Subject: A small metal lathe for our school and repair-shop customers

Dear design office,

We sell tools to schools, model engineers and repair shops. They keep asking for a benchtop screw-cutting metal lathe that does real work from a household socket. We expect to sell 1,500 a year. To hit our shelf price it must cost no more than 1,000 euros to make.

The benches are 1,400 mm long and 700 mm deep, with a shelf 800 mm above them. The lathe must work there with its guards open and its slides anywhere. Our delivery crane lifts 160 kg. The supply is 230 V, single phase, 10 A.

It should turn discs of 210 mm over the bed with the guard shut, 120 mm over the cross slide, and shafts 450 mm long between centres. Bar of 22 mm must pass through the headstock. It must pull a 900 N cut on 15 mm steel bar, and take 1,300 N of thrust from a drill in the tailstock. Speed should vary without steps under the knob, from 100 rpm to at least 2,200 rpm. The spindle nose should run true within 0.015 mm.

Customers cut coarse metric threads from M5 to M24, Whitworth threads from 1/4 to 3/4 inch, and pipe threads up to 1 inch. They also turn short tapers of any angle, and slender ones up to 1 degree a side over the full 450 mm.

They already own 125 mm plain-back chucks (DIN 6350: 95 mm register, three M8 on 108 mm), Morse 4 and Morse 2 tooling, and 12 mm square tools.

Pupils will use it. Opening the chuck guard or the drive cover must cut the drive, with interlocks to ISO 14119, and nothing may restart by itself.

The builder is a machine works that casts and machines iron. It has nobody who can scrape slideways by hand, and no budget for press tools for sheet metal.

Regards,
Purchasing

The designer's answer:

**What the cut asks of the drive**

A 900 N cut on a 15 mm bar needs 900 N × 7.5 mm = 6.75 N m at the spindle. The top speed has to pass 2,200 rpm, and the socket gives 10 A. A geared headstock with an induction motor would need about ten speeds to get from 100 to 2,200 rpm in steps of 1.4. That is a lot of gears for the price, and the speed still jumps. I take a permanent-magnet DC motor of 1,100 W at 4,000 rpm on an electronic speed board.

One belt ratio isn't enough. The motor gives 2.6 N m, and geared down 1.6 times for 2,500 rpm it leaves only 4.0 N m. So the pulleys have two steps, 68 to 107 mm and 42.5 to 128 mm. With the belt's working line 1.5 mm inside the rims they give 2,500 and 1,264 rpm. The slow step gives 2.63 × 3.16 × 0.95 = 7.9 N m. One 7M belt serves both, tightened by an eccentric roller.

**A bed that stays straight**

The cheapest bed is a pair of round bars. Two 30 mm steel bars over the 670 mm between the feet would bend 0.08 mm under 900 N, even with both ends built in. An iron bed with two walls about 10 mm thick and 112 mm deep bends under 0.01 mm in the same sum. The works casts iron, so the bed is a grey-iron sand casting with cross ribs about every 136 mm.

The ways are 135 mm wide. The saddle rides on the front vee and the rear flat, the tailstock on the rear vee and an inner flat, so wear from the carriage doesn't shift the tailstock. With no scraper in the shop, the ways are hardened and ground. Cross slide, top slide and half nuts run in 60° dovetails with gibs set by screws.

The headstock is a cored iron box 137 mm long, bolted up through the bed by four M8 screws. Two 32009 taper roller bearings carry the spindle, because they take drill thrust and cutting load together and one nut sets their preload. Their 45 mm bore leaves about 8 mm of steel round the Morse 4 socket. The spindle is 42CrMo4, hardened and ground, with a 26 mm bore and the customer's chuck seat turned on its flange.

**From spindle to leadscrew**

A full quick-change gearbox would select every thread by lever, but the price rules out its gears. I use loose change gears of module 1.5 and a small oil-bath gearbox that halves, passes or doubles the train. Seven metric trains then give 0.8, 1, 1.25, 1.5, 1.75, 2, 2.5 and 3 mm, which is M5 to M24, and some finer pitches. Twelve change gears do this, the inch threads and the fine feeds. Five are fitted, and seven wait on a stud under the belt cover. As fitted they feed 40/60 × 30/75 × 20/80 × 3 mm = 0.2 mm a turn, or 0.1 or 0.4.

The leadscrew is Tr20x3. If the carriage runs into something, a brass pin gives way first. Its two 2 mm necks sit 6 mm from the axis: 2 × 3.14 mm² × 6 mm × 210 N/mm² is about 8 N m. I take the feed force as half the cut, 450 N, which loads the pin far less.

**Slides, tapers and the tailstock**

Cross slide and top slide run on M10x1.5 screws with 60 marks on each dial, so a mark is 0.025 mm. Small thrust ball bearings at both ends of each bracket hold the end play. The top slide swivels right round for short tapers. For slender ones the tailstock body sets over 10 mm each way, and 10 in 450 is 1.27°.

The quill has a Morse 2 socket and 60 mm of travel. Pushing 1,300 N through its screw takes roughly 35 N at the handle, 42.5 mm out on the wheel. An eccentric and a drawbolt clamp the tailstock to the bed.

**Guards that stop the drive**

The chuck guard is folded steel with a 4 mm polycarbonate window. A cam on its shaft forces a switch open within about 7° of lift. The belt cover carries the key of a tongue switch. Both contacts lie in series with the emergency stop, the motor's thermal cut-out and a pole of the reversing switch, and together they hold in a no-volt starter. The end of that chain also feeds the speed board's gate drive, so holding Start down can't run the motor past an open guard.

**Making 1,500 a year**

Bed, headstock, gearbox, saddle, apron and tailstock are sand-cast near to shape, then milled and bored; cores leave the rooms in bed and headstock. Gears are hobbed. Shafts and dials are turned. Without press tools, the tray, covers, guard and electrics box are laser-cut and folded, mostly from 1.5 mm steel, so every shape is flat faces and straight bends. The heat sink is cut from an extruded section. Chuck, motor, belt, rolling bearings, switches and standard fasteners are bought.

Assembly starts with the rack on the bed and the spindle in the headstock. Headstock and tray go on, then the saddle. The apron comes next with the leadscrew already in its half nuts, and the gearbox and end block are aligned to that screw. Slides and tailstock follow, then end plate, electrics, guard, motor, gears and belt. Wiring, covers and chuck come last.

**Against the brief**

- Bench, 1,400 by 700 mm: met. The length is 1,202 mm, or 1,237 mm with the tailstock at the bed's end, and 1,339 mm while the belt cover is drawn off its studs. The depth is 547 mm, or 621 mm with the top slide swung to the operator and run right out.
- Shelf, 800 mm up: met. The guard's lip is 284 mm from its pivot and rises to 698 mm.
- Mass: 137 kg by estimate (bed 42, headstock 25, drive 14, gearbox 9, carriage 20, tailstock 9, sheet and electrics 18). Met on paper against 160 kg, to be weighed.
- Supply: to be tested. 1,500 W / 230 V is 6.5 A, but the speed board's rectifier draws its current in peaks, so the true figure must be measured against 10 A. If it is higher, the board needs a choke.
- Swing: 120 mm over the cross slide is met, with room for 150. Over the bed there is room for 231 mm inside the shut guard's flanges. But with the top slide in line, the tool post's face draws back only to 94 mm from the axis, so turning the rim of a 210 mm disc needs the top slide swung round, which gives up to 128 mm. Nor can such a disc pass over the cross slide, so the tool must reach out beside it; how far is to be worked out, and that set-up is to be tested with the guard shut.
- Between centres, 450 mm: met. There is 675 mm from spindle nose to quill, which leaves more than 500 mm after two ordinary centres.
- Bar: met, 26 mm bore for 22 mm bar.
- Cut: met in torque on the slow belt step, 7.9 N m against 6.75; whether it runs without chatter, and how long the motor's own fan cools it at low speed, is to be tested.
- Drill thrust: the screw carries it, at 1,300 N / 52 mm² = 25 N/mm²; the eccentric's pull on the drawbolt has to be worked out, and whether the tailstock clamp holds without slipping is to be tested.
- Speed: 2,500 rpm met; smooth running at 100 rpm to be tested.
- Run-out: to be tested. An ordinary 32009 may itself run out 0.02 mm, against 0.015 mm allowed, so the nose must be ground while it turns in its own bearings, or they must be of class P5.
- Threads: metric met exactly, inch met only nearly, since the leadscrew is metric; the worst, 16 an inch, is 0.3% short. Exact ones need a 127-tooth gear; whether customers want it is a question for the buyer.
- Tapers: met, though the swivel's scale reads only 45° each way; steeper angles are set with a protractor.
- Customers' tooling: met. The flange has the 95 mm register and holes for three M8 on 108 mm. A 12 mm tool lies at centre height without packing.
- Interlocks and restart: missed, because an opened guard can bare a turning chuck. Both guards do drop the starter, which stays out until Start is pressed. Both switches open directly, but conformity with ISO 14119 is still to be assessed. But the chuck coasts after the guard opens; the run-down time is to be tested. With pupils at the lathe that can't stay: before release it needs a brake that acts whenever the starter drops, a measured run-down and, if a hand can still reach the turning chuck, a lock that holds the guard shut until it stands. The speed board can't do the braking, since the dropped starter parts the motor from it. So I have to work out a contact on the motor's side that closes as the starter drops, even with the reversing switch at 0, and a resistor that bears stopping the chuck and the heaviest work from 2,500 rpm. For the lock I have to find its place on the guard and a sure signal that the spindle stands. The model still has neither the brake nor the lock.
- Cost: not costed; before release it must be added up against 1,000 euros. One belt, loose change gears and plain folded sheet serve it.

Two more weak spots stay open. Torque is short on large work: on a 100 mm disc, 7.9 N m leaves 158 N at the tool. I have to ask the buyer what cut such work needs; more takes a lower gear. And on work above about 80 mm the guard's skirt stops the tool post before it reaches the jaws, so the tool must be set out to the left. To cure that, the skirt has to be redrawn further out.

design.py (build123d, millimetres) builds the pieces and their assembly, and ends with product, the parts list, where each made piece names the folder of its shop programs. Its other words: bodies: what moves as one, the first standing still; joins: how the copies of a body hold; joints: a tree, each at 0 in the pose drawn; after: joints that move first; stops: copies that meet at the end of a range; loops: pins that close a linkage; couples: gears, screws, belts and cables; followers: pushed along until they touch; springs: their two ends; cables: drawn only; order: each copy with the way it comes from, and how far; show: about six seconds of the product at work; along: threaded on before the wire is fixed; in_place: wound, tied or threaded where it sits; yearly: how many are made in a year; spec: the ratings, loads, sizes and flows of such a product; lead: screwed in along its way; aside: pushed off its place meanwhile; drives: what moves each axis; tools: tool points with their payload; harnesses: wires and cables with their ends, holds and runs, cut to length; fills: oil, gas, sand, potting or vacuum in a vessel, not drawn. Part 1 of 8:

FILE: design.py
"""Benchtop screw-cutting lathe, 250 swing, with a variable-speed DC drive."""

from functools import cache
from math import acos, atan2, cos, degrees, dist, pi, radians, sin, sqrt, tan

from build123d import *


# x runs along the bed from the headstock's face, y = 0 lies under the spindle, z = 0 on the bench.
RIGHT, LEFT, REAR, FRONT, UP, DOWN = (1, 0, 0), (-1, 0, 0), (0, 1, 0), (0, -1, 0), (0, 0, 1), (0, 0, -1)


def at(x=0, y=0, z=0, way=UP, turn=0):
    """A place whose own z points the given way."""
    return Location(Plane((x, y, z), x_dir=REAR if way[0] else RIGHT, z_dir=way)) * Rot(Z=turn)


def polar(r, angle, centre=(0, 0)):
    return centre[0] + r * cos(radians(angle)), centre[1] + r * sin(radians(angle))


def bearing_to(a, b):
    return degrees(atan2(b[1] - a[1], b[0] - a[0]))


def corner(a, b, opposite):
    """The angle between sides a and b of a triangle."""
    return degrees(acos((a * a + b * b - opposite**2) / (2 * a * b)))


def ring_of(n, circle, z=0, start=0):
    return [Rot(Z=start + 360 * k / n) * Pos(circle / 2, 0, z) for k in range(n)]


def sunk(places, depth):
    return [place * Pos(Z=-depth) for place in places]


def behind(places, depth):
    """The far side of what a screw passes through, where its nut sits."""
    return [place * Rot(X=180) for place in sunk(places, depth)]


def within(frame, places):
    return [frame * place for place in places]


def meshed(turn, teeth, centre, other_teeth, other_centre):
    """The angle at which a gear's teeth fall into those of its mate."""
    line = bearing_to(centre, other_centre)
    return line + 180 + 180 / other_teeth - (turn - line) * teeth / other_teeth


# ---- Fits and standard parts
PLAY, SLIP, SNUG, TIGHT, DRIVEN, BACKLASH = 0.05, 0.02, 0.01, 0.03, 0.05, 0.1
SHEET, THIN_SHEET, RELIEF, EDGE = 1.5, 1, 3.3, 0.4
DRAFT, STOCK, FILLET = 1.2, 3, 2.2  # of the castings
PITCH = {3: 0.5, 4: 0.7, 5: 0.8, 6: 1, 8: 1.25, 10: 1.5, 12: 1.75}
CLEARANCE = {3: 3.4, 4: 4.5, 5: 5.5, 6: 6.6, 8: 9, 10: 11}
CAP_HEAD = {3: 5.5, 4: 7, 5: 8.5, 6: 10, 8: 13}
SOCKET = {3: 2.5, 4: 3, 5: 4, 6: 5, 8: 6}
NUT = {3: (5.5, 2.4), 4: (7, 3.2), 5: (8, 4.7), 6: (10, 5.2), 8: (13, 6.8), 10: (16, 8.4), 12: (18, 10.8), 16: (20, 5)}
THIN_NUT = 4  # M8
WASHER = {4: (4.3, 9, 0.8), 8: (8.4, 16, 1.6), 12: (13, 24, 2.5)}
KEY = {3: (3, 1.8, 1.4), 4: (4, 2.5, 1.8), 8: (7, 4, 3.3)}  # DIN 6885: height, depth in shaft, in hub
CIRCLIP = {10: (9.6, 15), 12: (11.5, 17), 15: (14.3, 20.5)}  # DIN 471, 1 thick: groove, outside
SPRING_WASHER = {6: (6.1, 9.9, 1.6), 8: (8.1, 12.7, 2)}  # DIN 7980
CLINCH, STANDOFF_HOLE, STANDOFF_L = {4: (5.4, 0.9, 7.9, 2), 8: (10.5, 1.4, 12.7, 5.5)}, 4.2, 8  # clinch nuts: hole, shank, outside, height
DOWEL, DOWEL_SEAT, RIVET_D, LOCK_WASHER_T = (6, 20), 5.98, 2, 0.5
PULLING_THREAD = {5: (3, 6), 6: (4, 8), 8: (5, 12), 10: (5, 13)}  # in the end of a pin or rod that sits in a blind hole: size, depth
OILER, OIL_GROOVE, CENTRE_HOLE, TICK, INDEX = 6, (3, 1), 3, 0.15, 0.3  # ticks and index lines: depth
BALL, DIMPLE, DETENT_SPRING = 5, 3, (4.8, 0.8, 12, 14.5)  # spring: outside, wire, fitted and free length
BALL_Z = sqrt(BALL**2 - DIMPLE**2) / 2
SPRING_Z = BALL_Z + sqrt(BALL**2 - (DETENT_SPRING[0] - 2 * DETENT_SPRING[1]) ** 2) / 2
DETENT_DEPTH = SPRING_Z + DETENT_SPRING[2]
DOVETAIL, GIB = tan(radians(30)), 4  # 60 degree dovetails
SHAFT_RING, HOUSING_RING = (12, 25.8, 4), (13, 26, 5)  # thrust ball bearing 51101: bore, outside, height
RING_PLAY = 0.2  # beside a journal, a housing ring lies free in its seat and is centred by its balls
THRUST_SEAT_D, THRUST_T = HOUSING_RING[1] + RING_PLAY, SHAFT_RING[2] + HOUSING_RING[2]

# ---- Main sizes
WAY_Z, CENTRE_HEIGHT = 180, 125
AXIS_Z = WAY_Z + CENTRE_HEIGHT
HEAD_L, HEAD_TOP, HEAD_REAR, FRONT_Y, REAR_Y = 137, 377, 72.5, -145, 188
SCREW_Y, SCREW_Z = -78, 112
CARRIAGE_X, SWIVEL_Y, CROSS_TOP, TAIL_X = 394, -70, 50, 829
HEAD, FEED, TAIL = Pos(0, 0, AXIS_Z), Pos(0, SCREW_Y, SCREW_Z), Pos(TAIL_X, 0, AXIS_Z)
CARRIAGE = Pos(CARRIAGE_X, 0, WAY_Z)
SWIVEL = CARRIAGE * Pos(0, SWIVEL_Y, CROSS_TOP)
SPINDLE, LEADSCREW = HEAD * at(way=RIGHT), FEED * at(way=RIGHT)
CROSS_RANGE, TOP_RANGE, QUILL_RANGE, JAW_RANGE = (-55, 45), (-6, 69), (-5, 55), (-8.5, 12)

# ---- Bed, tray and splash guard
BED_END, BED_HALF, BED_SIDE, BED_INSIDE, BED_GAP, WAY_LIP, WAY_DEPTH = 864, 67.5, 48, 33, 23, 10, 18
FRONT_VEE, REAR_VEE = (-58, 19, 8), (37.5, 13, 5)  # middle, width, height; both lie outside the 250 swing
FEET, FOOT_HALF = [(-HEAD_L, 28), (698, 802)], 72
ANCHORS = [at(sum(foot) / 2, y, SHEET, DOWN) for foot in FEET for y in (-46, 46)]  # M10 for bolts from under the bench
RIBS, RIB, RIB_TOP, BED_STOCK, PAD_FOOT, GAP_FROM = [22, 160, 296, 432, 568, 704, 796, 858], 10, 130, 4, 27, -8
LIFTING_EYES = [at(x, 0, RIB_TOP) for x in (RIBS[1], RIBS[4])]  # DIN 580 M8 eyes lift the bare bed; the whole lathe is slung round it
TRAY_X, TRAY_Y, TRAY_H, TRAY_RIM, TRAY_LIP = (-220, 888), (-155, 290), 14, 20, 10.5
RACK_X, RACK_L, RACK_T, RACK_TOP, RACK_PITCH_Z, RACK_HOLE_Z, MODULE = 375, 624, 8, 164, 145.25, 156, 1.25
RACK = at(RACK_X, -BED_SIDE, RACK_PITCH_Z, FRONT)
RACK_SCREWS = [at(x, RACK_HOLE_Z - RACK_PITCH_Z, RACK_T) for x in (-300, -155, 0, 155, 300)]
RACK_DOWELS = [at(x, RACK_HOLE_Z - RACK_PITCH_Z, RACK_T) for x in (-281, 281)]
SPLASH_Y, SPLASH_TOP, SPLASH_KNEE, SPLASH_FOOT, SPLASH_END, SPLASH_STEP = 247, 369, 221, (210, 22), 860, 40
SPLASH_LIP = SPLASH_Y - 15
HOOD_TOP, HOOD_FOOT, MOTOR_SHIELD = (120, 218), (92, 189), (66, 150)  # the saddle and its rear strip pass in front of the hood
SPLASH_SCREWS = [at(SHEET, 64, z, RIGHT) for z in (229, 352)]
SPLASH_END_SCREWS = [at(SPLASH_END - 15, BED_SIDE + SHEET, z, REAR) for z in (92, 137)]

# ---- Leadscrew, ISO 2904 Tr20x3
LEAD_D, LEAD, LEAD_ROOT, LEAD_START, LEAD_FROM, LEAD_TO, LEAD_END = 20, 3, 16.5, 15, 50, 808, 870
LEAD_PIN = Pos(Z=22.5) * Rot(Z=147) * at(LEAD_D / 2, way=RIGHT)
COUPLING_D, SHEAR_PIN_D, SHEAR_NECK = 12, 4, (2, 1)  # both brass necks shear at 8 N m, half of what the gearbox's teeth bear
PIN_FLOAT = 1  # the pin slides so far each way in a slot of the output shaft, and bears no thrust
BLOCK_X, BLOCK_L, BLOCK_FLANGE = 831, 38, 10
BLOCK_SEATS = [at(-BLOCK_L / 2, way=LEFT), at(BLOCK_L / 2, way=RIGHT)]  # a 51101 in each locates the leadscrew, and its nut sets their play
BLOCK, BLOCK_BACK = FEED * Pos(BLOCK_X), -BED_SIDE - SCREW_Y
BLOCK_SCREWS = [at(-10 * s, BLOCK_BACK - 4, 28 * s, FRONT) for s in (1, -1)]
BLOCK_DOWELS = [at(10 * s, BLOCK_BACK - BLOCK_FLANGE, 28 * s, FRONT) for s in (1, -1)]
BLOCK_OILER = Pos(0, -13.5, 16.5) * Rot(X=45)
LEAD_NUT_X = BLOCK_X + BLOCK_L / 2 + PLAY
LEAD_NUT_D, SLOTTED_NUT_L, LOCK_PAD, LEAD_SOCKET = 24, 12, (4, 2), 20
LEAD_NUT_LOCK = at(LEAD_NUT_D / 2, 0, SLOTTED_NUT_L / 2, RIGHT)

# ---- Headstock and chuck
JOURNAL, CUP_D, BEARING_W, BEARING_SUNK = 45, 75, 20, 3  # 32009 taper rollers
BEARINGS = [at(0, way=RIGHT), at(-HEAD_L, way=LEFT)]
RING_D, RING_T, SHIELD_T, HEAD_WALL = 96, 4, 2, 31
SHOULDER_D, HEAD_BORE, CAGE_ROOM = 68, 64, 5  # the 32009 asks for a shoulder of 67 or more and 4 of room for its cage
SEAT_DEPTH = BEARING_SUNK + BEARING_W
SHIELD_DEPTH = SEAT_DEPTH + CAGE_ROOM + SHIELD_T
SEAL_GAP, SEAL_GROOVES = 0.4, [(58, z, z + 1.5) for z in (-1.25, 1.25)]  # grooves full of grease close each cover's gap
NIPPLE_RECESS, NIPPLE_THREAD, GREASE_WAY = (12, 4), 6, 4
NIPPLES = [at(x, 0, HEAD_TOP - AXIS_Z - NIPPLE_RECESS[1]) for x in (-SEAT_DEPTH - CAGE_ROOM / 2, SEAT_DEPTH + CAGE_ROOM / 2 - HEAD_L)]
RING_SCREWS = ring_of(3, 85, RING_T, 60)
HEAD_SCREWS = [at(x, y, WAY_Z - WAY_DEPTH, DOWN) for x in (-112, -24) for y in (-13, 13)]
WIRE_WAY, HEAD_CHANNEL = (-HEAD_L / 2, 347, 20), (-BED_HALF - 2, -46)  # x, z, diameter; room for the front vee
HEAD_WIRE_WAY = at(WIRE_WAY[0], -60, WIRE_WAY[1] - AXIS_Z, FRONT)
CHIP_PLATE_SCREWS = [at(THIN_SHEET, y, WAY_Z + 8, RIGHT) for y in (-28, 19)]
SPINDLE_BORE, SPINDLE_SEAT, SPINDLE_END = 26, 40, -235
MT4, MT2 = (31.267, 0.0519, 107), (17.78, 0.05, 67)  # Morse sockets: mouth, taper, depth
CHUCK_D, FLANGE_X, CHUCK_X, CHUCK_FACE, REGISTER, STUD_CIRCLE = 125, 20, 34, 91, 95, 108  # plain-back chuck 125, DIN 6350
CHUCK_STUDS = ring_of(3, STUD_CIRCLE, CHUCK_X)
CHUCK_BORE, REGISTER_DEPTH, CHUCK_PINION_D, CHUCK_PINION_X, CHUCK_KEY = 32, 4, 24, 58, 10
JAW_W, JAW_TIP, JAW_STEP, JAW_FOOT = 16, 10, 9, -16
JAWS = ring_of(3, 0, CHUCK_FACE, 90)
CHUCK_PINIONS = [place * at(way=RIGHT) for place in ring_of(3, CHUCK_D, CHUCK_PINION_X, 150)]
CHUCK_OILER = at(*polar(25, 150), CHUCK_FACE)

# ---- Scroll and bevel gears of the chuck
SCROLL_D, SCROLL_HUB, SCROLL_PITCH, SCROLL_DEPTH, SCROLL_BACK = 94, 50, 7, 3, 65
SCROLL, SCROLL_TOP, SPIRAL_BASE = Rot(Z=90), CHUCK_FACE + JAW_FOOT, SCROLL_PITCH / 2 / pi
BEVEL_MODULE, BEVEL_TEETH, CROWN_TEETH, BEVEL_SHIFT, CROWN_INSIDE = 1.5, 10, 60, 0.45, 62
CROWN_R, PINION_PILOT, PINION_GROOVE = BEVEL_MODULE * CROWN_TEETH / 2, (8, 43), (19, 4.1)  # diameter and depth; diameter and width
CHUCK_COVER_X, CHUCK_COVER_T = CHUCK_X + REGISTER_DEPTH, 4
CHUCK_COVER_SCREWS = behind(ring_of(3, 42, CHUCK_COVER_X, 90), 0)
PINION_SCREWS, PINION_SCREW_STEPS = behind(ring_of(3, STUD_CIRCLE, CHUCK_X + 0.3, 150), 0), ((6, 8), (4, 14))

# ---- Belt drive
PLATE_T, ANGLE_T = 4, 2
PLATE_X = -HEAD_L - PLATE_T
PLATE_SCREWS = [at(PLATE_X, y, z, LEFT) for y, z in ((55, 364), (55, 195), (-120, 250))]
GEAR_X, GEAR_W, GEAR_HUB, PULLEY_X, PULLEY_STEP = -163, 8, 9, -184, 14
PULLEY_END, BELT_X = PULLEY_X - 2 * PULLEY_STEP, PULLEY_X - 1.5 * PULLEY_STEP
SPINDLE_PULLEY, MOTOR_PULLEY, BELT_W, BELT_H = (107, 128), (68, 42.5), 7, 5  # steps for 2500 and 1250 rpm; a 7M belt takes 42.5 at least
SPINDLE_KEY_X, SENSOR_X, SPACER_D, SENSOR_Y = -186.5, -153, 54, 50
MAGNETS = [Rot(Z=90 * k) * at(SPACER_D / 2 - 0.3, 0, SENSOR_X, RIGHT) for k in range(4)]
SENSOR_SCREWS = [at(PLATE_X - ANGLE_T, 66, AXIS_Z + z, LEFT) for z in (-11, 11)]
SPINDLE_NUT_D, NUT_LOCK = 58, at(SPINDLE_SEAT / 2 + 8, 0, PULLEY_END - SLOTTED_NUT_L / 2, RIGHT)
SPINDLE_NOSE, JOURNALS = CHUCK_X + 3.5, [(5 - HEAD_L, 27 - HEAD_L), (-26, -BEARING_SUNK - 2)]
REAR_JOURNAL, FRONT_JOURNAL = JOURNAL + SNUG, JOURNAL + TIGHT  # the nut must be able to push the rear cone
MOTOR_AT, MOTOR_X, MOTOR_D, MOTOR_L, BRACKET_T, BRACKET_W = (120, 118), -170, 110, 205, 6, 96
MOTOR = at(MOTOR_X, *MOTOR_AT, LEFT)
MOTOR_SCREWS = ring_of(4, 90, BRACKET_T, 45)
# The motor's fan draws air from behind the lathe, under the splash guard's step, and blows it out through the belt cover; the end plate parts the two sides
MOTOR_AIR_WAY, MOTOR_SLOT = (72, 82), (28, 52, 4)  # inner and outer diameter; a slot's floor, length and width
MOTOR_INLETS, MOTOR_OUTLETS = [Pos(Z=5 + 6 * k - MOTOR_L) for k in range(5)], ring_of(4, 0, -14) + ring_of(4, 0, -8)
MOTOR_VENT = (MOTOR_AT[1], 4, 11)  # in belt cover and rear cover: middle, width and pitch of the slots
BRACKET_SCREWS = [at(x, BED_SIDE + BRACKET_T, MOTOR_AT[1] + z, REAR) for x in (-112, -70) for z in (-32, 32)]
PULLEY_LOCK = at(-16, 0, PULLEY_STEP / 2, LEFT)
TENSIONER_AT, TENSIONER_TURN, ROLLER_D, ECCENTRIC_T, ECCENTRIC_THROW = (88, 224), 101, 46, 13, 30  # on either step it takes up 721 to 760 of belt
ROLLER_AT = polar(ECCENTRIC_THROW, TENSIONER_TURN, TENSIONER_AT)
TENSIONER = at(PLATE_X, *ROLLER_AT, LEFT, 180 - TENSIONER_TURN)
TENSIONER_SCREW = at(ECCENTRIC_THROW, 0, ECCENTRIC_T)
ROLLER_Z = PLATE_X - PULLEY_X
ROLLER_BEARINGS = [at(z=ROLLER_Z), at(z=ROLLER_Z + 2 * PULLEY_STEP - 8)]
COVER_X, COVER_BOTTOM = -243.5, 24
COVER_STUDS = [at(PLATE_X, y, z, LEFT) for y, z in ((-53, 361), (8, 95))]
STUD_L = PLATE_X - COVER_X - SHEET
STUD_FLATS, TENSIONER_FLATS = (12, STUD_L - 20, STUD_L - 8), (14, 15, 27)  # across, from, to

# ---- Feed gearbox, about the leadscrew's axis
BOX_FACE, BOX_LID, BOX_Z, BOX_WALL, BOX_WEB = FRONT_Y + SHEET - SCREW_Y, 12, (-82, 67.5), 15, (-75, -62)
BOX_FRONT, GASKET_T = BOX_FACE + BOX_LID, 1
BOX_MOUTH, BOX_ROOM, BOX_WEB_Y, BOX_FLOOR, BOX_STEP = BOX_FRONT + 0.8 * GASKET_T, (-56, 28), -28, BLOCK_BACK - 6, (9.5, WAY_Z - WAY_LIP - SCREW_Z - 1)
BOX_SCREWS = [at(x, BLOCK_BACK - 18, z, FRONT) for x in (-112, -25) for z in (-69, 42)]
LID_SCREWS = [at(x, BOX_FACE + 6.5, z, FRONT) for x, z in ((-129, 36), (-8, 36), (-129, -55), (-8, -55), (-HEAD_L / 2, -66))]
COUNTER_AT, FORK_ROD_AT = polar(MODULE * 24, 245), (-42, -42)
IDLER_AT = polar(MODULE * 20, 245 + corner(24, 20, 20))
COUNTER_SEATS = [at(0, *COUNTER_AT, RIGHT), at(-HEAD_L, *COUNTER_AT, LEFT)]
IDLER_SEAT, FORK_ROD_SEAT = (at(-HEAD_L, *centre, LEFT) for centre in (IDLER_AT, FORK_ROD_AT))
FEED_W, CLUSTER_PITCH, CRANK_R, KNOB_Z, KNOB_DETENT = 5, 9, 20, -9, 11
REVERSE_X, REVERSE_TURN, RATIO_X, RATIO_TURN = -98.5, 22, -38.5, 32
REVERSE_SHIFT, RATIO_SHIFT = (CRANK_R * sin(radians(a)) for a in (REVERSE_TURN, RATIO_TURN))
FORK_ROD, FORK_BACK, FORK_GAP = ((10 + 2 * SNUG, 12), (10 - PLAY, 130)), -35, FEED_W / 2 + 0.1
SLIDER_X, SLIDER_HUB, OUTPUT_HUB = REVERSE_X + REVERSE_SHIFT, 15.5, (14, 23.4)
SELECTOR_SEATS = [at(x, BOX_FACE, KNOB_Z, FRONT) for x in (REVERSE_X, RATIO_X)]
KNOB_DIMPLES = [seat * Rot(Z=k * turn) * Pos(Y=-KNOB_DETENT) for seat, turn in zip(SELECTOR_SEATS, (REVERSE_TURN, RATIO_TURN)) for k in (-1, 0, 1)]
SELECTORS = [FEED * SELECTOR_SEATS[0] * Rot(Z=REVERSE_TURN), FEED * SELECTOR_SEATS[1]]
KNOB_PIN, KNOB_D, KNOB_H, KNOB_KNURL, KNOB_POINTER = at(14, 0, 12, RIGHT), 31, 23.5, (4, 17), ((0, 2.5), (0, 13))
INPUT_GEARS, IDLER_GEAR = [(x - FEED_W / 2, x + FEED_W / 2) for x in (REVERSE_X - REVERSE_SHIFT, SLIDER_X + 8)], (SLIDER_X - 3, SLIDER_X + 11)
SIGHT_GLASS, SIGHT_PANE_D, REFLECTOR_Z = at(-HEAD_L / 2, BOX_FACE, -36, FRONT), 18, (3.5, 4)
SIGHT_WASHER, OIL_PLUGS = (20.2, 26, 1.5), [at(0, -41, 15, RIGHT), at(-50, -10, BOX_Z[0], DOWN)]  # filler and drain
FLANGE_D, FLANGE_T, FLANGE_SPIGOT, SEAL_Z, BOX_BORE = 58, 9, 3.5, 4.5, 35 - SNUG
OUTPUT_FLANGE, PEDESTAL = at(way=RIGHT, turn=90), at(-HEAD_L, way=LEFT, turn=-90)
FLANGE_SCREWS = ring_of(3, 46, 3.5)
COUNTER_TURN, OUTPUT_TURN = bearing_to(COUNTER_AT, (0, 0)), bearing_to((0, 0), COUNTER_AT)
OUTPUT_SLOT = Rot(Z=-OUTPUT_TURN) * LEAD_PIN
INPUT_TURN = (meshed(0, 24, (0, 0), 24, COUNTER_AT) - meshed(meshed(0, 24, (0, 0), 16, IDLER_AT), 16, IDLER_AT, 24, COUNTER_AT)) / 2
IDLER_TURN, SLIDER_TURN = meshed(INPUT_TURN, 24, (0, 0), 16, IDLER_AT), meshed(INPUT_TURN, 24, (0, 0), 24, COUNTER_AT)

# ---- Change gears
# As fitted, 40 : 60/30 : 75/20 : 80 feed 0.1, 0.2 or 0.4 a turn; with 70/25 on the upper axle, 0.07, 0.14 or 0.29.
# A thread takes 40 : idler : driven/driver : input gear. The gearbox halves or doubles each, for 0.2 to 4 pitch and 8 to 56 an inch.
METRIC_GEARS = {0.4: (50, 75, 20, 80), 0.6: (50, 80, 30, 75), 1: (45, 80, 50, 75), 1.25: (45, 80, 50, 60),
                1.5: (50, 80, 60, 60), 1.75: (50, 80, 70, 60), 2: (60, 80, 60, 45)}
INCH_GEARS = {16: (50, 70, 60, 65), 18: (50, 85, 60, 60), 19: (45, 75, 50, 60), 20: (45, 85, 60, 60),  # for 20, the spindle drives a 50 that is keyed to the idler
              22: (45, 80, 50, 65), 24: (45, 85, 60, 80), 28: (50, 85, 45, 70)}
CHANGE_MODULE, GEAR_BORE, GEAR_KEY, GEAR_HUB_D = 1.5, 14, 4, 24
ARM_X, ARM_T, ARM_BORE, SLIDING_TONGUE, SLIDING_L = -161, 12, 32, 11.7, 18
ARM_SLOT = 60, max(CHANGE_MODULE * sum(gears) for gears in (METRIC_GEARS | INCH_GEARS).values()) / 2 + SLIDING_L / 2
INPUT_AT, SPINDLE_AT = (SCREW_Y, SCREW_Z), (0, AXIS_Z)
LOWER_R = CHANGE_MODULE * (20 + 80) / 2
UPPER_R = LOWER_R + CHANGE_MODULE * (30 + 75) / 2
ARM_TURN = bearing_to(INPUT_AT, SPINDLE_AT) + corner(dist(INPUT_AT, SPINDLE_AT), UPPER_R, CHANGE_MODULE * (40 + 60) / 2)
LOWER_AT, UPPER_AT = polar(LOWER_R, ARM_TURN, INPUT_AT), polar(UPPER_R, ARM_TURN, INPUT_AT)
LOWER_TURN = meshed(INPUT_TURN, 80, INPUT_AT, 20, LOWER_AT)
UPPER_TURN = meshed(LOWER_TURN, 75, LOWER_AT, 30, UPPER_AT)
KEY_TURN = meshed(UPPER_TURN, 60, UPPER_AT, 40, SPINDLE_AT) % 9
ARM = at(ARM_X, *INPUT_AT, RIGHT, ARM_TURN)
ARM_HALF, ARM_EAR, ARM_BOSS, ARM_STOCK, ARM_SLIT = 16, (-51, -30), 19.6, 2.5, 2  # the ear's boss clears the pedestal's flange and the end plate
ARM_SCREW, ARM_SCREW_HOLE = at(sum(ARM_EAR) / 2, ARM_HALF, ARM_BOSS / 2, REAR), 8.4
AXLE_COLLAR = GEAR_X - ARM_X
AXLE_END = AXLE_COLLAR - 2 * GEAR_HUB - 2 * PLAY - 4
AXLE_SQUARE = (8, AXLE_END - 12, AXLE_END)  # across, from, to: a spanner locks the axle with its gears in mesh
AXLE_OILER, AXLE_OIL_WAY, AXLE_BORE = at(z=AXLE_SQUARE[1], way=DOWN), at(5, 0, AXLE_COLLAR - GEAR_HUB, RIGHT), (2.5, 27)
AXLES = [ARM * Pos(r) for r in (UPPER_R, LOWER_R)]
UPPER, LOWER, INPUT = (at(GEAR_X - PLAY, *centre, RIGHT, turn) for centre, turn in ((UPPER_AT, UPPER_TURN), (LOWER_AT, LOWER_TURN), (INPUT_AT, INPUT_TURN)))
OUTER_GEAR = Pos(Z=-2 * GEAR_HUB) * Rot(X=180)
STORE_END = STUD_L - THIN_NUT - WASHER[8][2]  # the gears out of use are kept on the lower cover stud
STORE_START = STORE_END - 8 * GEAR_HUB
STORE, STORE_FLATS = [COVER_STUDS[1] * Pos(Z=STORE_START + k * GEAR_HUB) for k in range(1, 9)], (17, 6, 18)

# ---- Saddle and apron, about the cross slide's middle on the ways
SADDLE_X, SADDLE_Y, SADDLE_TOP, SADDLE_FOOT, REAR_FLAT = (-91, 109), (-118, 88), 19.5, -WAY_LIP - PLAY, 57
APRON_X, APRON_REAR, APRON_BOTTOM = (-88, 108), -90, -95
APRON_SCREWS = [at(x, -105, 11) for x in (-76, 96)]
REAR_STRIP_T, FRONT_STRIP_T, FRONT_STRIPS = 8, 5, [Pos(x, 0, SADDLE_FOOT) for x in (-68, 20)]
REAR_STRIP_SCREWS = [at(x, 76, SADDLE_FOOT - REAR_STRIP_T, DOWN) for x in (-71, 9, 89)]
JACK_SCREWS = [at(x, 81, SADDLE_FOOT - 16, DOWN) for x in (-31, 49)]
FRONT_STRIP_SCREWS = [at(x, -79, -FRONT_STRIP_T, DOWN) for x in (-10, 10)]
LOCK_SCREW, LOCK_RELIEF = at(88, -74, 13), (APRON_REAR + 4, -BED_HALF - 0.2, SADDLE_FOOT - 0.8, SADDLE_FOOT)
REST_SCREWS = [at(-78.5, y, 45.5) for y in (-33, 33)]  # the wide-open jaws swing between their heads
WIPER_T, WIPER_PLATE_T, WIPER_SCREWS = 2, 1, [at(x, 12.5, 3) for x in (-7, 7)]
VEE_WIPERS, FLAT_WIPERS = ([at(SADDLE_X[0], y, 0, LEFT, 180), at(SADDLE_X[1], y, 0, RIGHT)] for y in (FRONT_VEE[0], REAR_FLAT))
PINION_SHIFT, WHEEL_AT = 0.3, (-59, -58.5)
PINION_Z = RACK_PITCH_Z - WAY_Z - MODULE * (14 / 2 + PINION_SHIFT)
PINION_AT = (WHEEL_AT[0] + sqrt((MODULE * (17 + 47) / 2) ** 2 - (PINION_Z - WHEEL_AT[1]) ** 2), PINION_Z)
PINION_TURN = 90 + degrees((CARRIAGE_X + PINION_AT[0] - RACK_X) / (MODULE * 14 / 2))
PINION_SEAT, WHEEL_SEAT = (at(x, SADDLE_Y[0], z, FRONT) for x, z in (PINION_AT, WHEEL_AT))
PINION, APRON_WALL, APRON_BOSS, WHEEL_TURN = CARRIAGE * PINION_SEAT * Rot(Z=PINION_TURN), 15, 22, 75
APRON_WHEEL = CARRIAGE * WHEEL_SEAT * Rot(Z=WHEEL_TURN) * Pos(Z=APRON_BOSS + PLAY)
BUSH_T, BUSH_SCREWS = 6, ring_of(3, 27, 2, 30)
RACK_PINION, WHEEL_PINION = ((z, z + width) for z, width in ((SADDLE_Y[0] + BED_SIDE + 0.5, 9), (-APRON_BOSS - APRON_WALL - 2 * PLAY - 11, 10.5)))
WHEEL_PINION_TURN, GEAR_KEY_Z = meshed(PINION_TURN, 47, PINION_AT, 17, WHEEL_AT) - WHEEL_TURN, -APRON_WALL - 5.5
CAM_X, CAM_R, CAM_SWING, CAM_LEVER, CAM_DETENT = 60, 11, 40, 15, 13.5
CAM_SEAT = at(CAM_X, SADDLE_Y[0], SCREW_Z - WAY_Z, FRONT)
CAM_HUB = CARRIAGE * CAM_SEAT * Rot(Z=CAM_LEVER)
CAM_PIN, CAM_LEVER_SEAT = at(0, 18, 16, REAR), at(9, 0, 18, RIGHT)
CAM_ACCESS = within(CAM_SEAT, ring_of(2, 2 * CAM_R, start=90))  # the cam pins are driven in and pulled out through these
CAM_DIMPLES = [CAM_SEAT * Rot(Z=CAM_LEVER - a) * Pos(-CAM_DETENT) for a in (0, CAM_SWING)]
GEAR_ROOM, WHEEL_ROOM, CAM_ROOM, CAM_WALL = 66, 30, 39, 12
APRON_COVER_SCREWS = [at(x, APRON_REAR + THIN_SHEET, -86, REAR) for x in (-78, -30, 18)]
# A bracket behind the apron carries the rack pinion next to its teeth and shrouds them
PINION_JOURNAL, SHROUD_D, SHROUD_BORE, SHROUD_END = 15, 25.5, 21.5, SADDLE_Y[0] + BED_SIDE + 1
PINION_FOOT, PINION_FOOT_Z = (-60, 48, -13, 20, 4), [SADDLE_Y[0] - APRON_REAR - THIN_SHEET - t for t in (8, 0)]
PINION_FOOT_SCREWS, PINION_DOWELS = ([at(x, y, PINION_FOOT_Z[0], DOWN) for x, y in spots] for spots in (((-41, 12), (41, 12)), ((-52, 8), (41, -3))))
RACK_NOTCH = 6.5, SADDLE_Y[0] + BED_SIDE + RACK_T + 1
PINION_OILER, PINION_OIL_WAYS, PINION_BORE = at(z=BUSH_T + 3), [at(0, PINION_JOURNAL / 2, z, REAR) for z in (-5, -35)], (4, 46)
APRON_OILER = WHEEL_SEAT * at(0, 15, APRON_BOSS / 2 + 2, REAR)
LEVER_PLATE_T, LEVER_FLATS = 0.5, (8, 19, 27)
PLATE_RIVETS = [at(18, y, LEVER_PLATE_T) for y in (-23.5, 23.5)]
HALF_NUTS = [at(CARRIAGE_X + CAM_X, SCREW_Y, SCREW_Z) * Rot(Y=a) for a in (0, 180)]
NUT_ROOT, NUT_GUIDE, NUT_GIB_SPOTS, NUT_PLAY = 14, 10, (-19, 0, 19), 0.1
NUT_GIB = at(CAM_X + NUT_ROOT + PLAY, APRON_REAR, SCREW_Z - WAY_Z, FRONT)
HALF_NUT_PIN, HALF_NUT_DOWEL = at(0, APRON_REAR - SCREW_Y - 1.5, CAM_R, FRONT), (5, 14)

# ---- Handwheels and feed screws
FEED_D, FEED_PITCH, DIAL_TICKS, HUB_D, HUB_L, COLLAR_L = 10, 1.5, 60, 24, 13, 7  # 0.025 a tick
HANDLE_L, WHEEL_HUB, WHEEL_HANDLE = 48, 23, at(42.5, 0, 37)
SPRING_FLAT, DIAL_D, CROSS_DIAL_D, TICK_L, SCREW_SLOT = (HUB_D - 4, HUB_L / 2 - 2.5, HUB_L / 2 + 2.5), 32, 44, (3, 4.8), 1.5
DIAL_SPRING = Pos(-SPRING_FLAT[0] / 2, 0, HUB_L / 2)
# Each slide's screw runs in oil-filled bushes, between two F10-18M thrust ball bearings in its bracket
FEED_BUSH, FEED_SHAFT_RING, FEED_HOUSING_RING = (FEED_D, 14, 8), (FEED_D, 17.8, 2), (10.2, 18, 3.5)  # bore, outside, length
FEED_SEAT_D, FEED_BEARING_T, INNER_SEAT, OUTER_SEAT = FEED_HOUSING_RING[1] + RING_PLAY, FEED_SHAFT_RING[2] + FEED_HOUSING_RING[2], 1.5, 5.3
COLLAR_BORE, WHEEL_GAP, WHEEL_KEY_Z, END_WASHER_T = FEED_HOUSING_RING[1] + 1, FEED_BEARING_T - OUTER_SEAT + PLAY, 5, 4
WHEEL_SHIM = (5.1, 9.9, 0.2)  # the end washer is clamped on the screw's end over this shim, which sets the end play; the wheel only sits on its key

# ---- Cross slide
CROSS_Z, CROSS_ROOT, CROSS_GUIDE, CROSS_HALF, CROSS_Y = 25, 26.5, 12, 62.5, (-120, 80)
CROSS_SCREW_Z, CROSS_NUT_Y, CROSS_NUT_L, CROSS_BRACKET_L, CROSS_WHEEL_T, T_SLOT_X = 25, -10, 32, 64, 14, 50
CROSS_DOVETAIL_X = -GIB / 2  # dovetail and gib together lie midway between the T-slots
CROSS_GIB = Pos(CROSS_DOVETAIL_X + CROSS_ROOT + PLAY, sum(CROSS_Y) / 2, CROSS_Z)
CROSS_GIB_SPOTS, CROSS_LOCK_SPOT = (-38, 10, 58), -14  # the dovetail backs them all over the whole travel
CROSS_BRACKET_SCREWS = [at(x, SADDLE_Y[0] - 8, 13.5, FRONT) for x in (-30, 30)]
CROSS_SCREW = at(0, SADDLE_Y[0], CROSS_SCREW_Z, FRONT, 53)
CROSS_WHEEL = CARRIAGE * CROSS_SCREW * Pos(Z=CROSS_BRACKET_L + WHEEL_GAP)
CROSS_HANDLE = at(23, 0, HUB_L + CROSS_WHEEL_T)
CROSS_NUT_SCREW = at(0, CROSS_NUT_Y, CROSS_TOP)
NUT_SLIT_Y, NUT_SLIT_W, NUT_SLIT_FLOOR, CONE_TIP, BACKLASH_SCREW_L = 10, 2, -6, 1, 12  # a cone point spreads the slit and takes up backlash
BACKLASH_SCREW = at(0, CROSS_NUT_Y + NUT_SLIT_Y, CROSS_Z + CROSS_GUIDE + BACKLASH_SCREW_L - (NUT_SLIT_W - CONE_TIP) / 2)
SADDLE_OILERS = [at(x, y, SADDLE_TOP + 1) for x in (-68, 72) for y in (FRONT_VEE[0], REAR_FLAT)]
CROSS_WAY, CROSS_SCREW_L, CROSS_POCKET_Z, T_SLOT = 59, 168, 13.5, ((9, 5), (15, 11))  # T-slots for M8 bolts: width and depth of throat and foot
CROSS_OILERS = [at(x, 45, CROSS_TOP) for x in (-29, 29)]
CROSS_FLAT_Y, CROSS_FLAT_Z = CROSS_Y[0] + CROSS_RANGE[0] - 1, CROSS_Z + CROSS_GUIDE - 1  # the slide passes over the bracket's flat, up to the dial's index collar
CROSS_INDEX = at(0, SADDLE_Y[0] - CROSS_BRACKET_L - 1, CROSS_SCREW_Z + CROSS_DIAL_D / 2, turn=90), 8

# ---- Top slide and tool post, about the swivel's middle on the cross slide
SWIVEL_RING_T, SWIVEL_NECK, SWIVEL_FLANGE, TOP_BASE_Z = 11, 59, (72, 6), 18
SWIVEL_GAP, T_HEAD = 0.1, (14, 25, 5.5)  # the ring grips the disc, then springs down on the slots' lips and backs them
T_BOLTS = [at(x, 0, SWIVEL_RING_T) for x in (-T_SLOT_X, T_SLOT_X)]
SWIVEL_SCREWS = [at(x, y, TOP_BASE_Z + 4) for x in (-8, 8) for y in (-23.5, 23.5)]
TOP_BASE_X, TOP_X, TOP_HALF, TOP_Z, TOP_ROOT, TOP_GUIDE = (-50, 57), (-66, 70), 31, 28, 11, 12.5
TOP_SCREW_Z, TOP_BRACKET_L, TOP_WHEEL_T = 30.5, 15, 10
TOP_GIB, TOP_GIB_SPOTS, TOP_LOCK_SPOT = at(sum(TOP_X) / 2, -TOP_ROOT - PLAY, TOP_Z, turn=-90), (-51, 1, 53), -25
TOP_SCREW = at(TOP_X[1], 0, TOP_SCREW_Z, RIGHT, -30)
TOP_WHEEL = SWIVEL * TOP_SCREW * Pos(Z=TOP_BRACKET_L + WHEEL_GAP)
TOP_HANDLES, PEG_D, PEG_L = ring_of(2, 30, HUB_L + TOP_WHEEL_T), 5, 9  # the handles' knurled shanks
TOP_BRACKET_SCREWS = [at(TOP_X[1] + 6, y, 38, RIGHT) for y in (-26, 26)]
TOP_OILERS = [at(x, -TOP_HALF, 45.5, FRONT) for x in (-46, 34)]
STOP_DOG, STOP_SCREW = (4, 3), (6, 12)  # with the tool post off, the stop screw is backed out and the slide runs off its base
TOP_STOP, TOP_SCREW_L = at(-38, 10.5, TOP_Z + TOP_GUIDE - STOP_DOG[1]), 105
TOP_OIL_WAYS = [at(oiler.position.X, -13, TOP_Z + TOP_GUIDE, DOWN) for oiler in TOP_OILERS]
FEED_NUT, FEED_NUT_D, FEED_NUT_H = at(44, 0, TOP_SCREW_Z), 16, 18  # a barrel nut, which stands in a reamed pocket and bears on its wall
TOP_INDEX = at(TOP_X[1] + 13.5, 0, TOP_SCREW_Z + DIAL_D / 2), 2
SWIVEL_TICKS, SWIVEL_TICK_L, SWIVEL_WINDOW = range(-135, -44, 5), 9.5, (13, SWIVEL_RING_T - 3)
SWIVEL_INDEX = at(0, -38, SWIVEL_WINDOW[1], turn=90), 9
POST_X, POST_Z, POST_W, POST_H, POST_FLANGE, POST_DETENT = -34.5, 51, 62, 46, 12, 24
POST = SWIVEL * Pos(POST_X, 0, POST_Z)
TOOL_SCREWS = [at(x, y, POST_FLANGE + 12) for x in (-25, 0, 25) for y in (-25, 0, 25) if x or y]
STUD_LOCK, POST_SEAT, INDEX_SEAT = at(POST_X - 40, 0, 45, LEFT), at(POST_X, 0, POST_Z), at(POST_X, POST_DETENT, POST_Z)
INDEX_PIN, INDEX_LIFT, NOTCH_W, NOTCH = (5, 10), 2, 6, [polar(POST_DETENT, a) for a in (-1, -20)]  # a notch's deep and shallow end
INDEX_PLACE, INDEX_FOOT = POST * at(0, POST_DETENT, 0, DOWN), INDEX_PIN[1] - INDEX_LIFT
POST_CORE, TOP_STEP, TOP_BEVEL = 37, (2, POST_Z - 1.5), (TOP_X[1] + 13, POST_Z - 4.3)
TOOL_SCREW = [(5.5, 4), (8, 30.5), (7.2, 32), (10, 39.5)]  # dog point, rolled thread, neck, head
POST_NUT_H, QUILL_NUT_H, LEVER_THREAD = 36.5, 28, 8
POST_LEVER, QUILL_LEVER = (Pos(Z=height - 9.5) * Rot(Y=90 - rise) for height, rise in ((POST_NUT_H, 16), (QUILL_NUT_H, 22)))
POST_NUT = POST * Pos(Z=POST_H + 4)

# ---- Tailstock, about the quill's axis at the body's rear face
BARREL_L, BARREL_HALF, TAIL_Y, COLUMN_L, TAIL_FOOT_L, TAIL_HALF, TAIL_TOE = 147, 24, (-25, 29), 104, 108, 45, 118
TAIL_SPLIT, TAIL_SHOULDER, TOE_TOP, TONGUE_X, TONGUE_TOP, TAIL_COVER_T = -99, -80, -114, (-46, -14.5), -88, 4
TAIL_COVER_SCREWS = [at(x, TAIL_Y[0], z, FRONT) for x in (-96, -8) for z in (-34.5, -69.5)]
LUG_X, LUG_D, OFFSET = -34.5, 12, 10
OFFSET_SCREWS = [at(LUG_X, -LUG_D / 2 - 30, TAIL_SPLIT, FRONT), at(LUG_X, LUG_D / 2 + 30, TAIL_SPLIT, REAR)]
QUILL_D, QUILL_PLAY, QUILL_L, QUILL_X, QUILL_GUIDE = 30, 0.03, 148, -58, at(-75, TAIL_Y[1], 0, REAR)
CAP_T, CAP_L, THRUST_X, QUILL_SCREW_L, QUILL_NUT_L = 16.5, 26.5, 3, 89, 20
CAP_INDEX, QUILL_WHEEL_X = (at(CAP_L - 6, 0, DIAL_D / 2), 7), CAP_L + PLAY + WHEEL_HUB
QUILL_TICKS = [(4 + k - QUILL_L, TICK if k % 5 else INDEX) for k in range(61)]  # millimetre scale
OFFSET_SCALES = [at(1, 0, TAIL_SPLIT - 0.2, RIGHT, 180), at(0, 0, TAIL_SPLIT + 0.2, RIGHT)]  # on base and body
OFFSET_TICKS = [(x, 3 if x % 5 else 5 if x else 7) for x in range(-OFFSET, OFFSET + 1)]  # place and length
SCALE_RIVETS, LUG = [at(x, 5, THIN_SHEET) for x in (-16, 16)], at(LUG_X, 0, TONGUE_TOP, DOWN)
CAP_SCREWS = [at(CAP_T - 5.5, y, z, RIGHT) for y in (-17.5, 17.5) for z in (-17, 17)]
TAIL_SCREW = TAIL * at(way=RIGHT, turn=42)
TAIL_WHEEL = TAIL_SCREW * Pos(Z=CAP_L + PLAY)
HANDLES = [APRON_WHEEL * WHEEL_HANDLE, TAIL_WHEEL * WHEEL_HANDLE, CROSS_WHEEL * CROSS_HANDLE]
QUILL_LOCK = at(-124, 19.5, BARREL_HALF)
QUILL_NUT = TAIL * QUILL_LOCK * at(z=WASHER[8][2], turn=84)
TAIL_OILERS = [at(x, 0, BARREL_HALF) for x in (-95, -30)]
CLAMP_X, CLAMP_AT, CLAMP_THROW, CLAMP_LOCKED, CLAMP_LEVER, CLAMP_SWING = -66, (8, -51), 2, 75, 15, 60  # eccentric
ECCENTRIC, DRAWBOLT = at(0, *CLAMP_AT, RIGHT), Pos(CLAMP_X, CLAMP_AT[0], 0)
CLAMP_JOURNAL, CLAMP_PILOT, CRANK, CLAMP_ROOM = 20, 11, (15.8, CLAMP_X - 14, CLAMP_X + 14), (-84, -27, -74, -30, 7)
CLAMP_LEVER_SEAT, CLAMP_STOP_X = Rot(Z=CLAMP_LEVER) * at(1, 0, 9, RIGHT), -14
CLAMP_STOP, STOP_TIP, STOP_TURN = at(CLAMP_STOP_X, TAIL_Y[1], CLAMP_AT[1], REAR), 6.1, CLAMP_SWING / 2 + 5
STOP_FLAT = (2 * (STOP_TIP * cos(radians(STOP_TURN)) - (2.5 - EDGE) * sin(radians(STOP_TURN))), CLAMP_STOP_X - 2.55, CLAMP_STOP_X + 2.55)
ROD_D, ROD_LEGS, ROD_BEND, ROD_RADIUS, ROOT_THREAD, GRIP_THREAD = 10, (61, 76), 53, 20, 11, 15
LEVER_ELBOW = Pos(Z=ROD_LEGS[0]) * Rot(Y=ROD_BEND)
LEVER_GRIP = LEVER_ELBOW * Pos(Z=ROD_LEGS[1] - GRIP_THREAD)
CLAMP_CRANK = polar(CLAMP_THROW, CLAMP_LOCKED, CLAMP_AT)
CLAMP_Z, CLAMP_T = -CENTRE_HEIGHT - WAY_DEPTH, 10
EYE_Z, DRAWBOLT_END = CLAMP_CRANK[1] - 0.1, CLAMP_Z - CLAMP_T - 17
CLAMP_SPRING = (14.8, 1.2, TAIL_SPLIT - CLAMP_Z - CLAMP_T, 42)

# ---- Front plate, electrics box and chuck guard
PANEL = at(0, FRONT_Y, 0, FRONT)
PANEL_SCREWS = [at(x, z) for z in (372, 185.5, 46) for x in (5 - HEAD_L, -5)]
REVERSER, STARTER, SPEED_KNOB = at(-99.5, 325.5), at(-99.5, 245.5), at(RATIO_X, 347)
STARTER_SCREWS = [at(0, y, 3) for y in (-31, 31)]
BUTTONS, KNOB_BORE, KNOB_SEAT, SHAFT_FLAT = [at(0, y, 8) for y in (12, -12)], 5.92, (8, 18), (3, 5, 14)
CASE_FRONT, CASE_BOTTOM, CASE_KNEE, CASE_TOP, CASE_LEAN, EAVE = HEAD_REAR, 175, 378.5, 440, 35, 3
CASE_REAR, SLOPE_L = REAR_Y - SHEET, (CASE_TOP - CASE_KNEE) / cos(radians(CASE_LEAN))
CASE_BROW = CASE_FRONT + SLOPE_L * sin(radians(CASE_LEAN))
SLOPE = Pos(0, CASE_FRONT, CASE_KNEE) * Rot(X=90 - CASE_LEAN) * Pos(Z=SHEET)
SLOPE_SCREWS = [at(x, y) for x in (6.5 - HEAD_L, -6.5) for y in (8, SLOPE_L - 8)]
STOP_BUTTON, DISPLAY, DISPLAY_HOLE = at(-104, 34), at(-42, 38), (56, 24)
BOARD_T, DISPLAY_BOARD = 1.6, at(z=-7, way=DOWN)
DISPLAY_HOLES, LCD_PINS = [at(x, 0, BOARD_T) for x in (-24.5, 24.5)], [at(2 * k - 11, -9, BOARD_T) for k in range(12)]
DISPLAY_SCREWS = within(DISPLAY_BOARD, DISPLAY_HOLES)
CASE_SCREWS = [at(x, CASE_FRONT + SHEET, z, REAR) for x in (20 - HEAD_L, -20) for z in (192, 364)]
LID_BOTTOM, REAR_SCREWS = 30, [at(x, REAR_Y, z, REAR) for x in (10 - HEAD_L, -10) for z in (205, 303, 401)]
SPEED_BOARD, BOARD_SIZE = at(-HEAD_L / 2, CASE_FRONT + STANDOFF_L, 272, REAR, 180), (100, 110)
BOARD_SCREWS = [at(x, y, BOARD_T) for x in (-45, 45) for y in (-50, 50)]
SINK_X, SINK_L, SINK_H, SINK_BASE, SINK_FIN, SINK_FOOT, PAD_T = (24, 55), 90, 96, 5, (2, 9), (36, 48, 4), 0.3  # fins: thickness and pitch

SINK_SCREWS = [at(42, y, 0, DOWN) for y in (-32, 32)]
LEAD_BACK, POWER_Z = 2.4, 19  # the power parts' leads in front of their backs, and their holes over the board
POWER_PARTS, POWER_T = [at(SINK_X[0] - PAD_T, y, BOARD_T + POWER_Z, LEFT, 180) for y in (33, 14, 1.5, -11, -23.5, -36)], 4.8
TO_247, TO_220F = ((-5.45, 0, 5.45), 1.2, (-8, 8, -14.7, 6.2)), ((-2.54, 2.54), 0.8, (-5.1, 5.1, -12.6, 3.3))  # leads, their width, body about its hole
EARTH_STUDS = [*(at(x, y, CASE_BOTTOM, DOWN) for x, y in ((-116, 168), (-34, 102), (-16, 102), (-101, 120))),
               at(0, 163, 275, RIGHT), at(-HEAD_L, 168, 362, LEFT), at(-42, REAR_Y, 272, REAR)]
FRAME_STUD, PLATE_STUDS, WELD_FLANGE = at(-101, CASE_FRONT, 197, FRONT), [PANEL * at(-84, 212), SLOPE * at(-79.5, 24)], (5.5, 1)  # earth of headstock, front plate and display plate
VENTS = [MOTOR_VENT, (228, 2, 6), (376, 2, 6)]  # motor, box's inlet and outlet: middle, width and pitch of the slots
FILTER, FILTER_H, FILTER_SCREWS = at(-HEAD_L / 2, 158, CASE_BOTTOM + SHEET), 27, [at(x, 0, 1) for x in (-30, 30)]
FUSE, GLAND = at(-HEAD_L / 2, REAR_Y, 315, REAR), at(-30, REAR_Y, 298, REAR)
GUARD_X, GUARD_T, WINDOW_T, GUARD_SWING, PIVOT_AT = (2, 127), 2, 4, 110, (130, 414)
GUARD_LINE = [(-135, 314), (-135, 360), (-45, 433), (PIVOT_AT[0] - 7, 421), (PIVOT_AT[0] - 7, 405)]  # the tool post passes behind the skirt
GUARD_FLANGE, WINDOW_HOLE, WINDOW_PANE = 10, (107, 99), (120, 112)
PIVOT = at(0, *PIVOT_AT, RIGHT)
WINDOW_L = dist(*GUARD_LINE[1:3])
WINDOW = Pos(sum(GUARD_X) / 2, *GUARD_LINE[1]) * Rot(X=bearing_to(*GUARD_LINE[1:3])) * Pos(0, WINDOW_L / 2, GUARD_T / 2)
WINDOW_SCREWS = [at(x, y) for x in (-54.5, 54.5) for y in (-50, 50)]
SLEEVE_X, GUARD_STOP, GUARD_STOP_PIN = -13.5, (12, 210), (6, 18)
SLEEVE_SCREWS = [at(x, -2) for x in (15, 36)]
GUARD_PIN = Rot(Z=170) * at(10, 0, SLEEVE_X - 4, RIGHT)
GUARD_CAM_R, LOBE_R, LOBE_RAMP = 13, 17, -30  # the lobe forces the switch open within 7 degrees of lift
SWITCH_T, PLUNGER_TIP, PLUNGER_STROKE = 10, 10, 1.5
GUARD_SWITCH = at(LOBE_R - PLUNGER_STROKE + PLUNGER_TIP, 0, SLEEVE_X, DOWN, 90)
SWITCH_SCREWS, PLUNGER = [at(11.1 * s, -5.15 * s, SWITCH_T) for s in (1, -1)], at(0, PLUNGER_TIP, SWITCH_T / 2, REAR)

# ---- The belt cover's tongue switch, about its slot on the end plate; drawing the key forces its contact open, ISO 14119
SWITCH_Y, SWITCH_Z, COVER_SWITCH_T, TONGUE, TONGUE_TIP, STRIKER_X = 152, 355, 26, (2, 12), 10, -176
COVER_SWITCH, COVER_SWITCH_SCREWS = at(PLATE_X, SWITCH_Y, SWITCH_Z, LEFT), [at(-20, y, COVER_SWITCH_T) for y in (-10, 10)]
SWITCH_ENTRY, ENTRY_SIZE = at(-52, way=DOWN), (12, 20)  # its wires come straight from the electrics box
END_PLATE_TAPS = sunk(SENSOR_SCREWS, ANGLE_T) + sunk(within(COVER_SWITCH, COVER_SWITCH_SCREWS), COVER_SWITCH_T)
TONGUE_SCREWS = [at(-8, y, PLATE_X - STRIKER_X - TONGUE[0], DOWN) for y in (-10, 10)]

# ---- Terminals and cable ways; a terminal's z is the way its wire leaves
TAB_L, RING_LUG_T, MOUNT_H, PLUG_D, PLUG_L = 8, 0.8, 4.5, 36.5, 62
STARTER_TABS = {name: at(x, y, -42, DOWN) for y, names in ((15, ("13", "23", "33")), (0, ("14", "24", "34"))) for x, name in zip((-11, 0, 11), names)}
COIL_TABS = {name: at(x, -18, -42, DOWN) for x, name in zip((-6, 6), ("A1", "A2"))}
REVERSER_TERMINALS = {name: at(x, -18, z, FRONT) for z, names in ((-22, "56"), (-36, "13"), (-50, "24")) for x, name in zip((-8, 8), names)}
POT_LUGS = {name: at(x, -10, -9, FRONT) for x, name in zip((-5, 0, 5), "123")}
COVER_TERMINALS = {name: SWITCH_ENTRY * Pos(0, y, -ENTRY_SIZE[1]) for y, name in zip((-2.5, 2.5), "12")}
STOP_TERMINALS = {name: at(x, 0, -42, DOWN) for x, name in zip((-7, 7), "12")}
SWITCH_TABS = {name: at(14, y, 5, RIGHT, 90) for y, name in ((-4, "COM"), (4, "NC"))}
FUSE_TABS = {name: at(x, 0, -32, DOWN, 90) for x, name in zip((3.8, -3.8), "12")}
LINE_TABS, LOAD_TABS = ({name: at(x, y, FILTER_H + 2) for y, name in zip((-7, 7), "LN")} for x in (-14, 14))
MOTOR_LEADS = Pos(Z=-152) * Rot(Z=-42) * at(MOTOR_D / 2 + 5, way=RIGHT)
SENSOR = at(SENSOR_X, SENSOR_Y, AXIS_Z, FRONT)
EARTH_SEATS = behind([*EARTH_STUDS, FRAME_STUD], SHEET) + behind(PLATE_STUDS, SHEET + WELD_FLANGE[1])
EARTH_LUGS = sunk(EARTH_SEATS, -LOCK_WASHER_T - NUT[4][1])
CONDUIT, CONDUIT_WALL, CONDUIT_Z, GROMMET_HOLE = at(WIRE_WAY[0], CASE_FRONT, WIRE_WAY[1], FRONT), 1.5, (-4, 133), 12
GROMMETS = [at(-18, 171, CASE_BOTTOM, DOWN), at(-HEAD_L, 100, 330, LEFT), at(-HEAD_L, 100, 355, LEFT)]  # motor, sensor, cover switch
TIE_MOUNTS = [at(-SHEET, y, z, LEFT) for y, z in ((122, 262), (122, 292), (95, 310), (162, 342))] + [at(-100, CASE_FRONT + SHEET, 345, REAR, 40),
              PANEL * SPEED_KNOB * at(0, -55, -SHEET, DOWN), Pos(-10, FRONT_Y + SHEET - 2 * STOCK, 290) * Rot(Z=DRAFT) * at(0, 62, 0, LEFT)]
ELBOW_R, ELBOW_Z = 30, 4
GLAND_MOUTH = at(0, -ELBOW_R, ELBOW_Z + ELBOW_R, FRONT)
MAINS_PLUG = at(TRAY_X[0] - 22, 275, PLUG_D / 2, REAR)  # it lies on the bench behind the belt cover
CORD_D, HANK_AT, HANK_R, HANK_PITCH, HANK_TAPES = 8, (-70, 168), 48, 8.5, range(0, 810, 90)  # the cord leaves the works coiled and taped to the rear cover


# ======== Features
CUT = Mode.SUBTRACT
BELOW, ABOVE = (Align.CENTER, Align.CENTER, Align.MAX), (Align.CENTER, Align.CENTER, Align.MIN)


def outline(*points):
    """A closed outline; a third number rounds that corner."""
    with BuildSketch() as sketch:
        Polygon(*(p[:2] for p in points), align=None)
        for u, v, r in (p for p in points if len(p) == 3):
            fillet(sketch.vertices().sort_by_distance((u, v, 0))[0], r)
    return sketch.sketch


def oblong(u0, u1, v0, v1, r=0):
    return outline(*((u, v, r) if r else (u, v) for u, v in ((u0, v0), (u1, v0), (u1, v1), (u0, v1))))
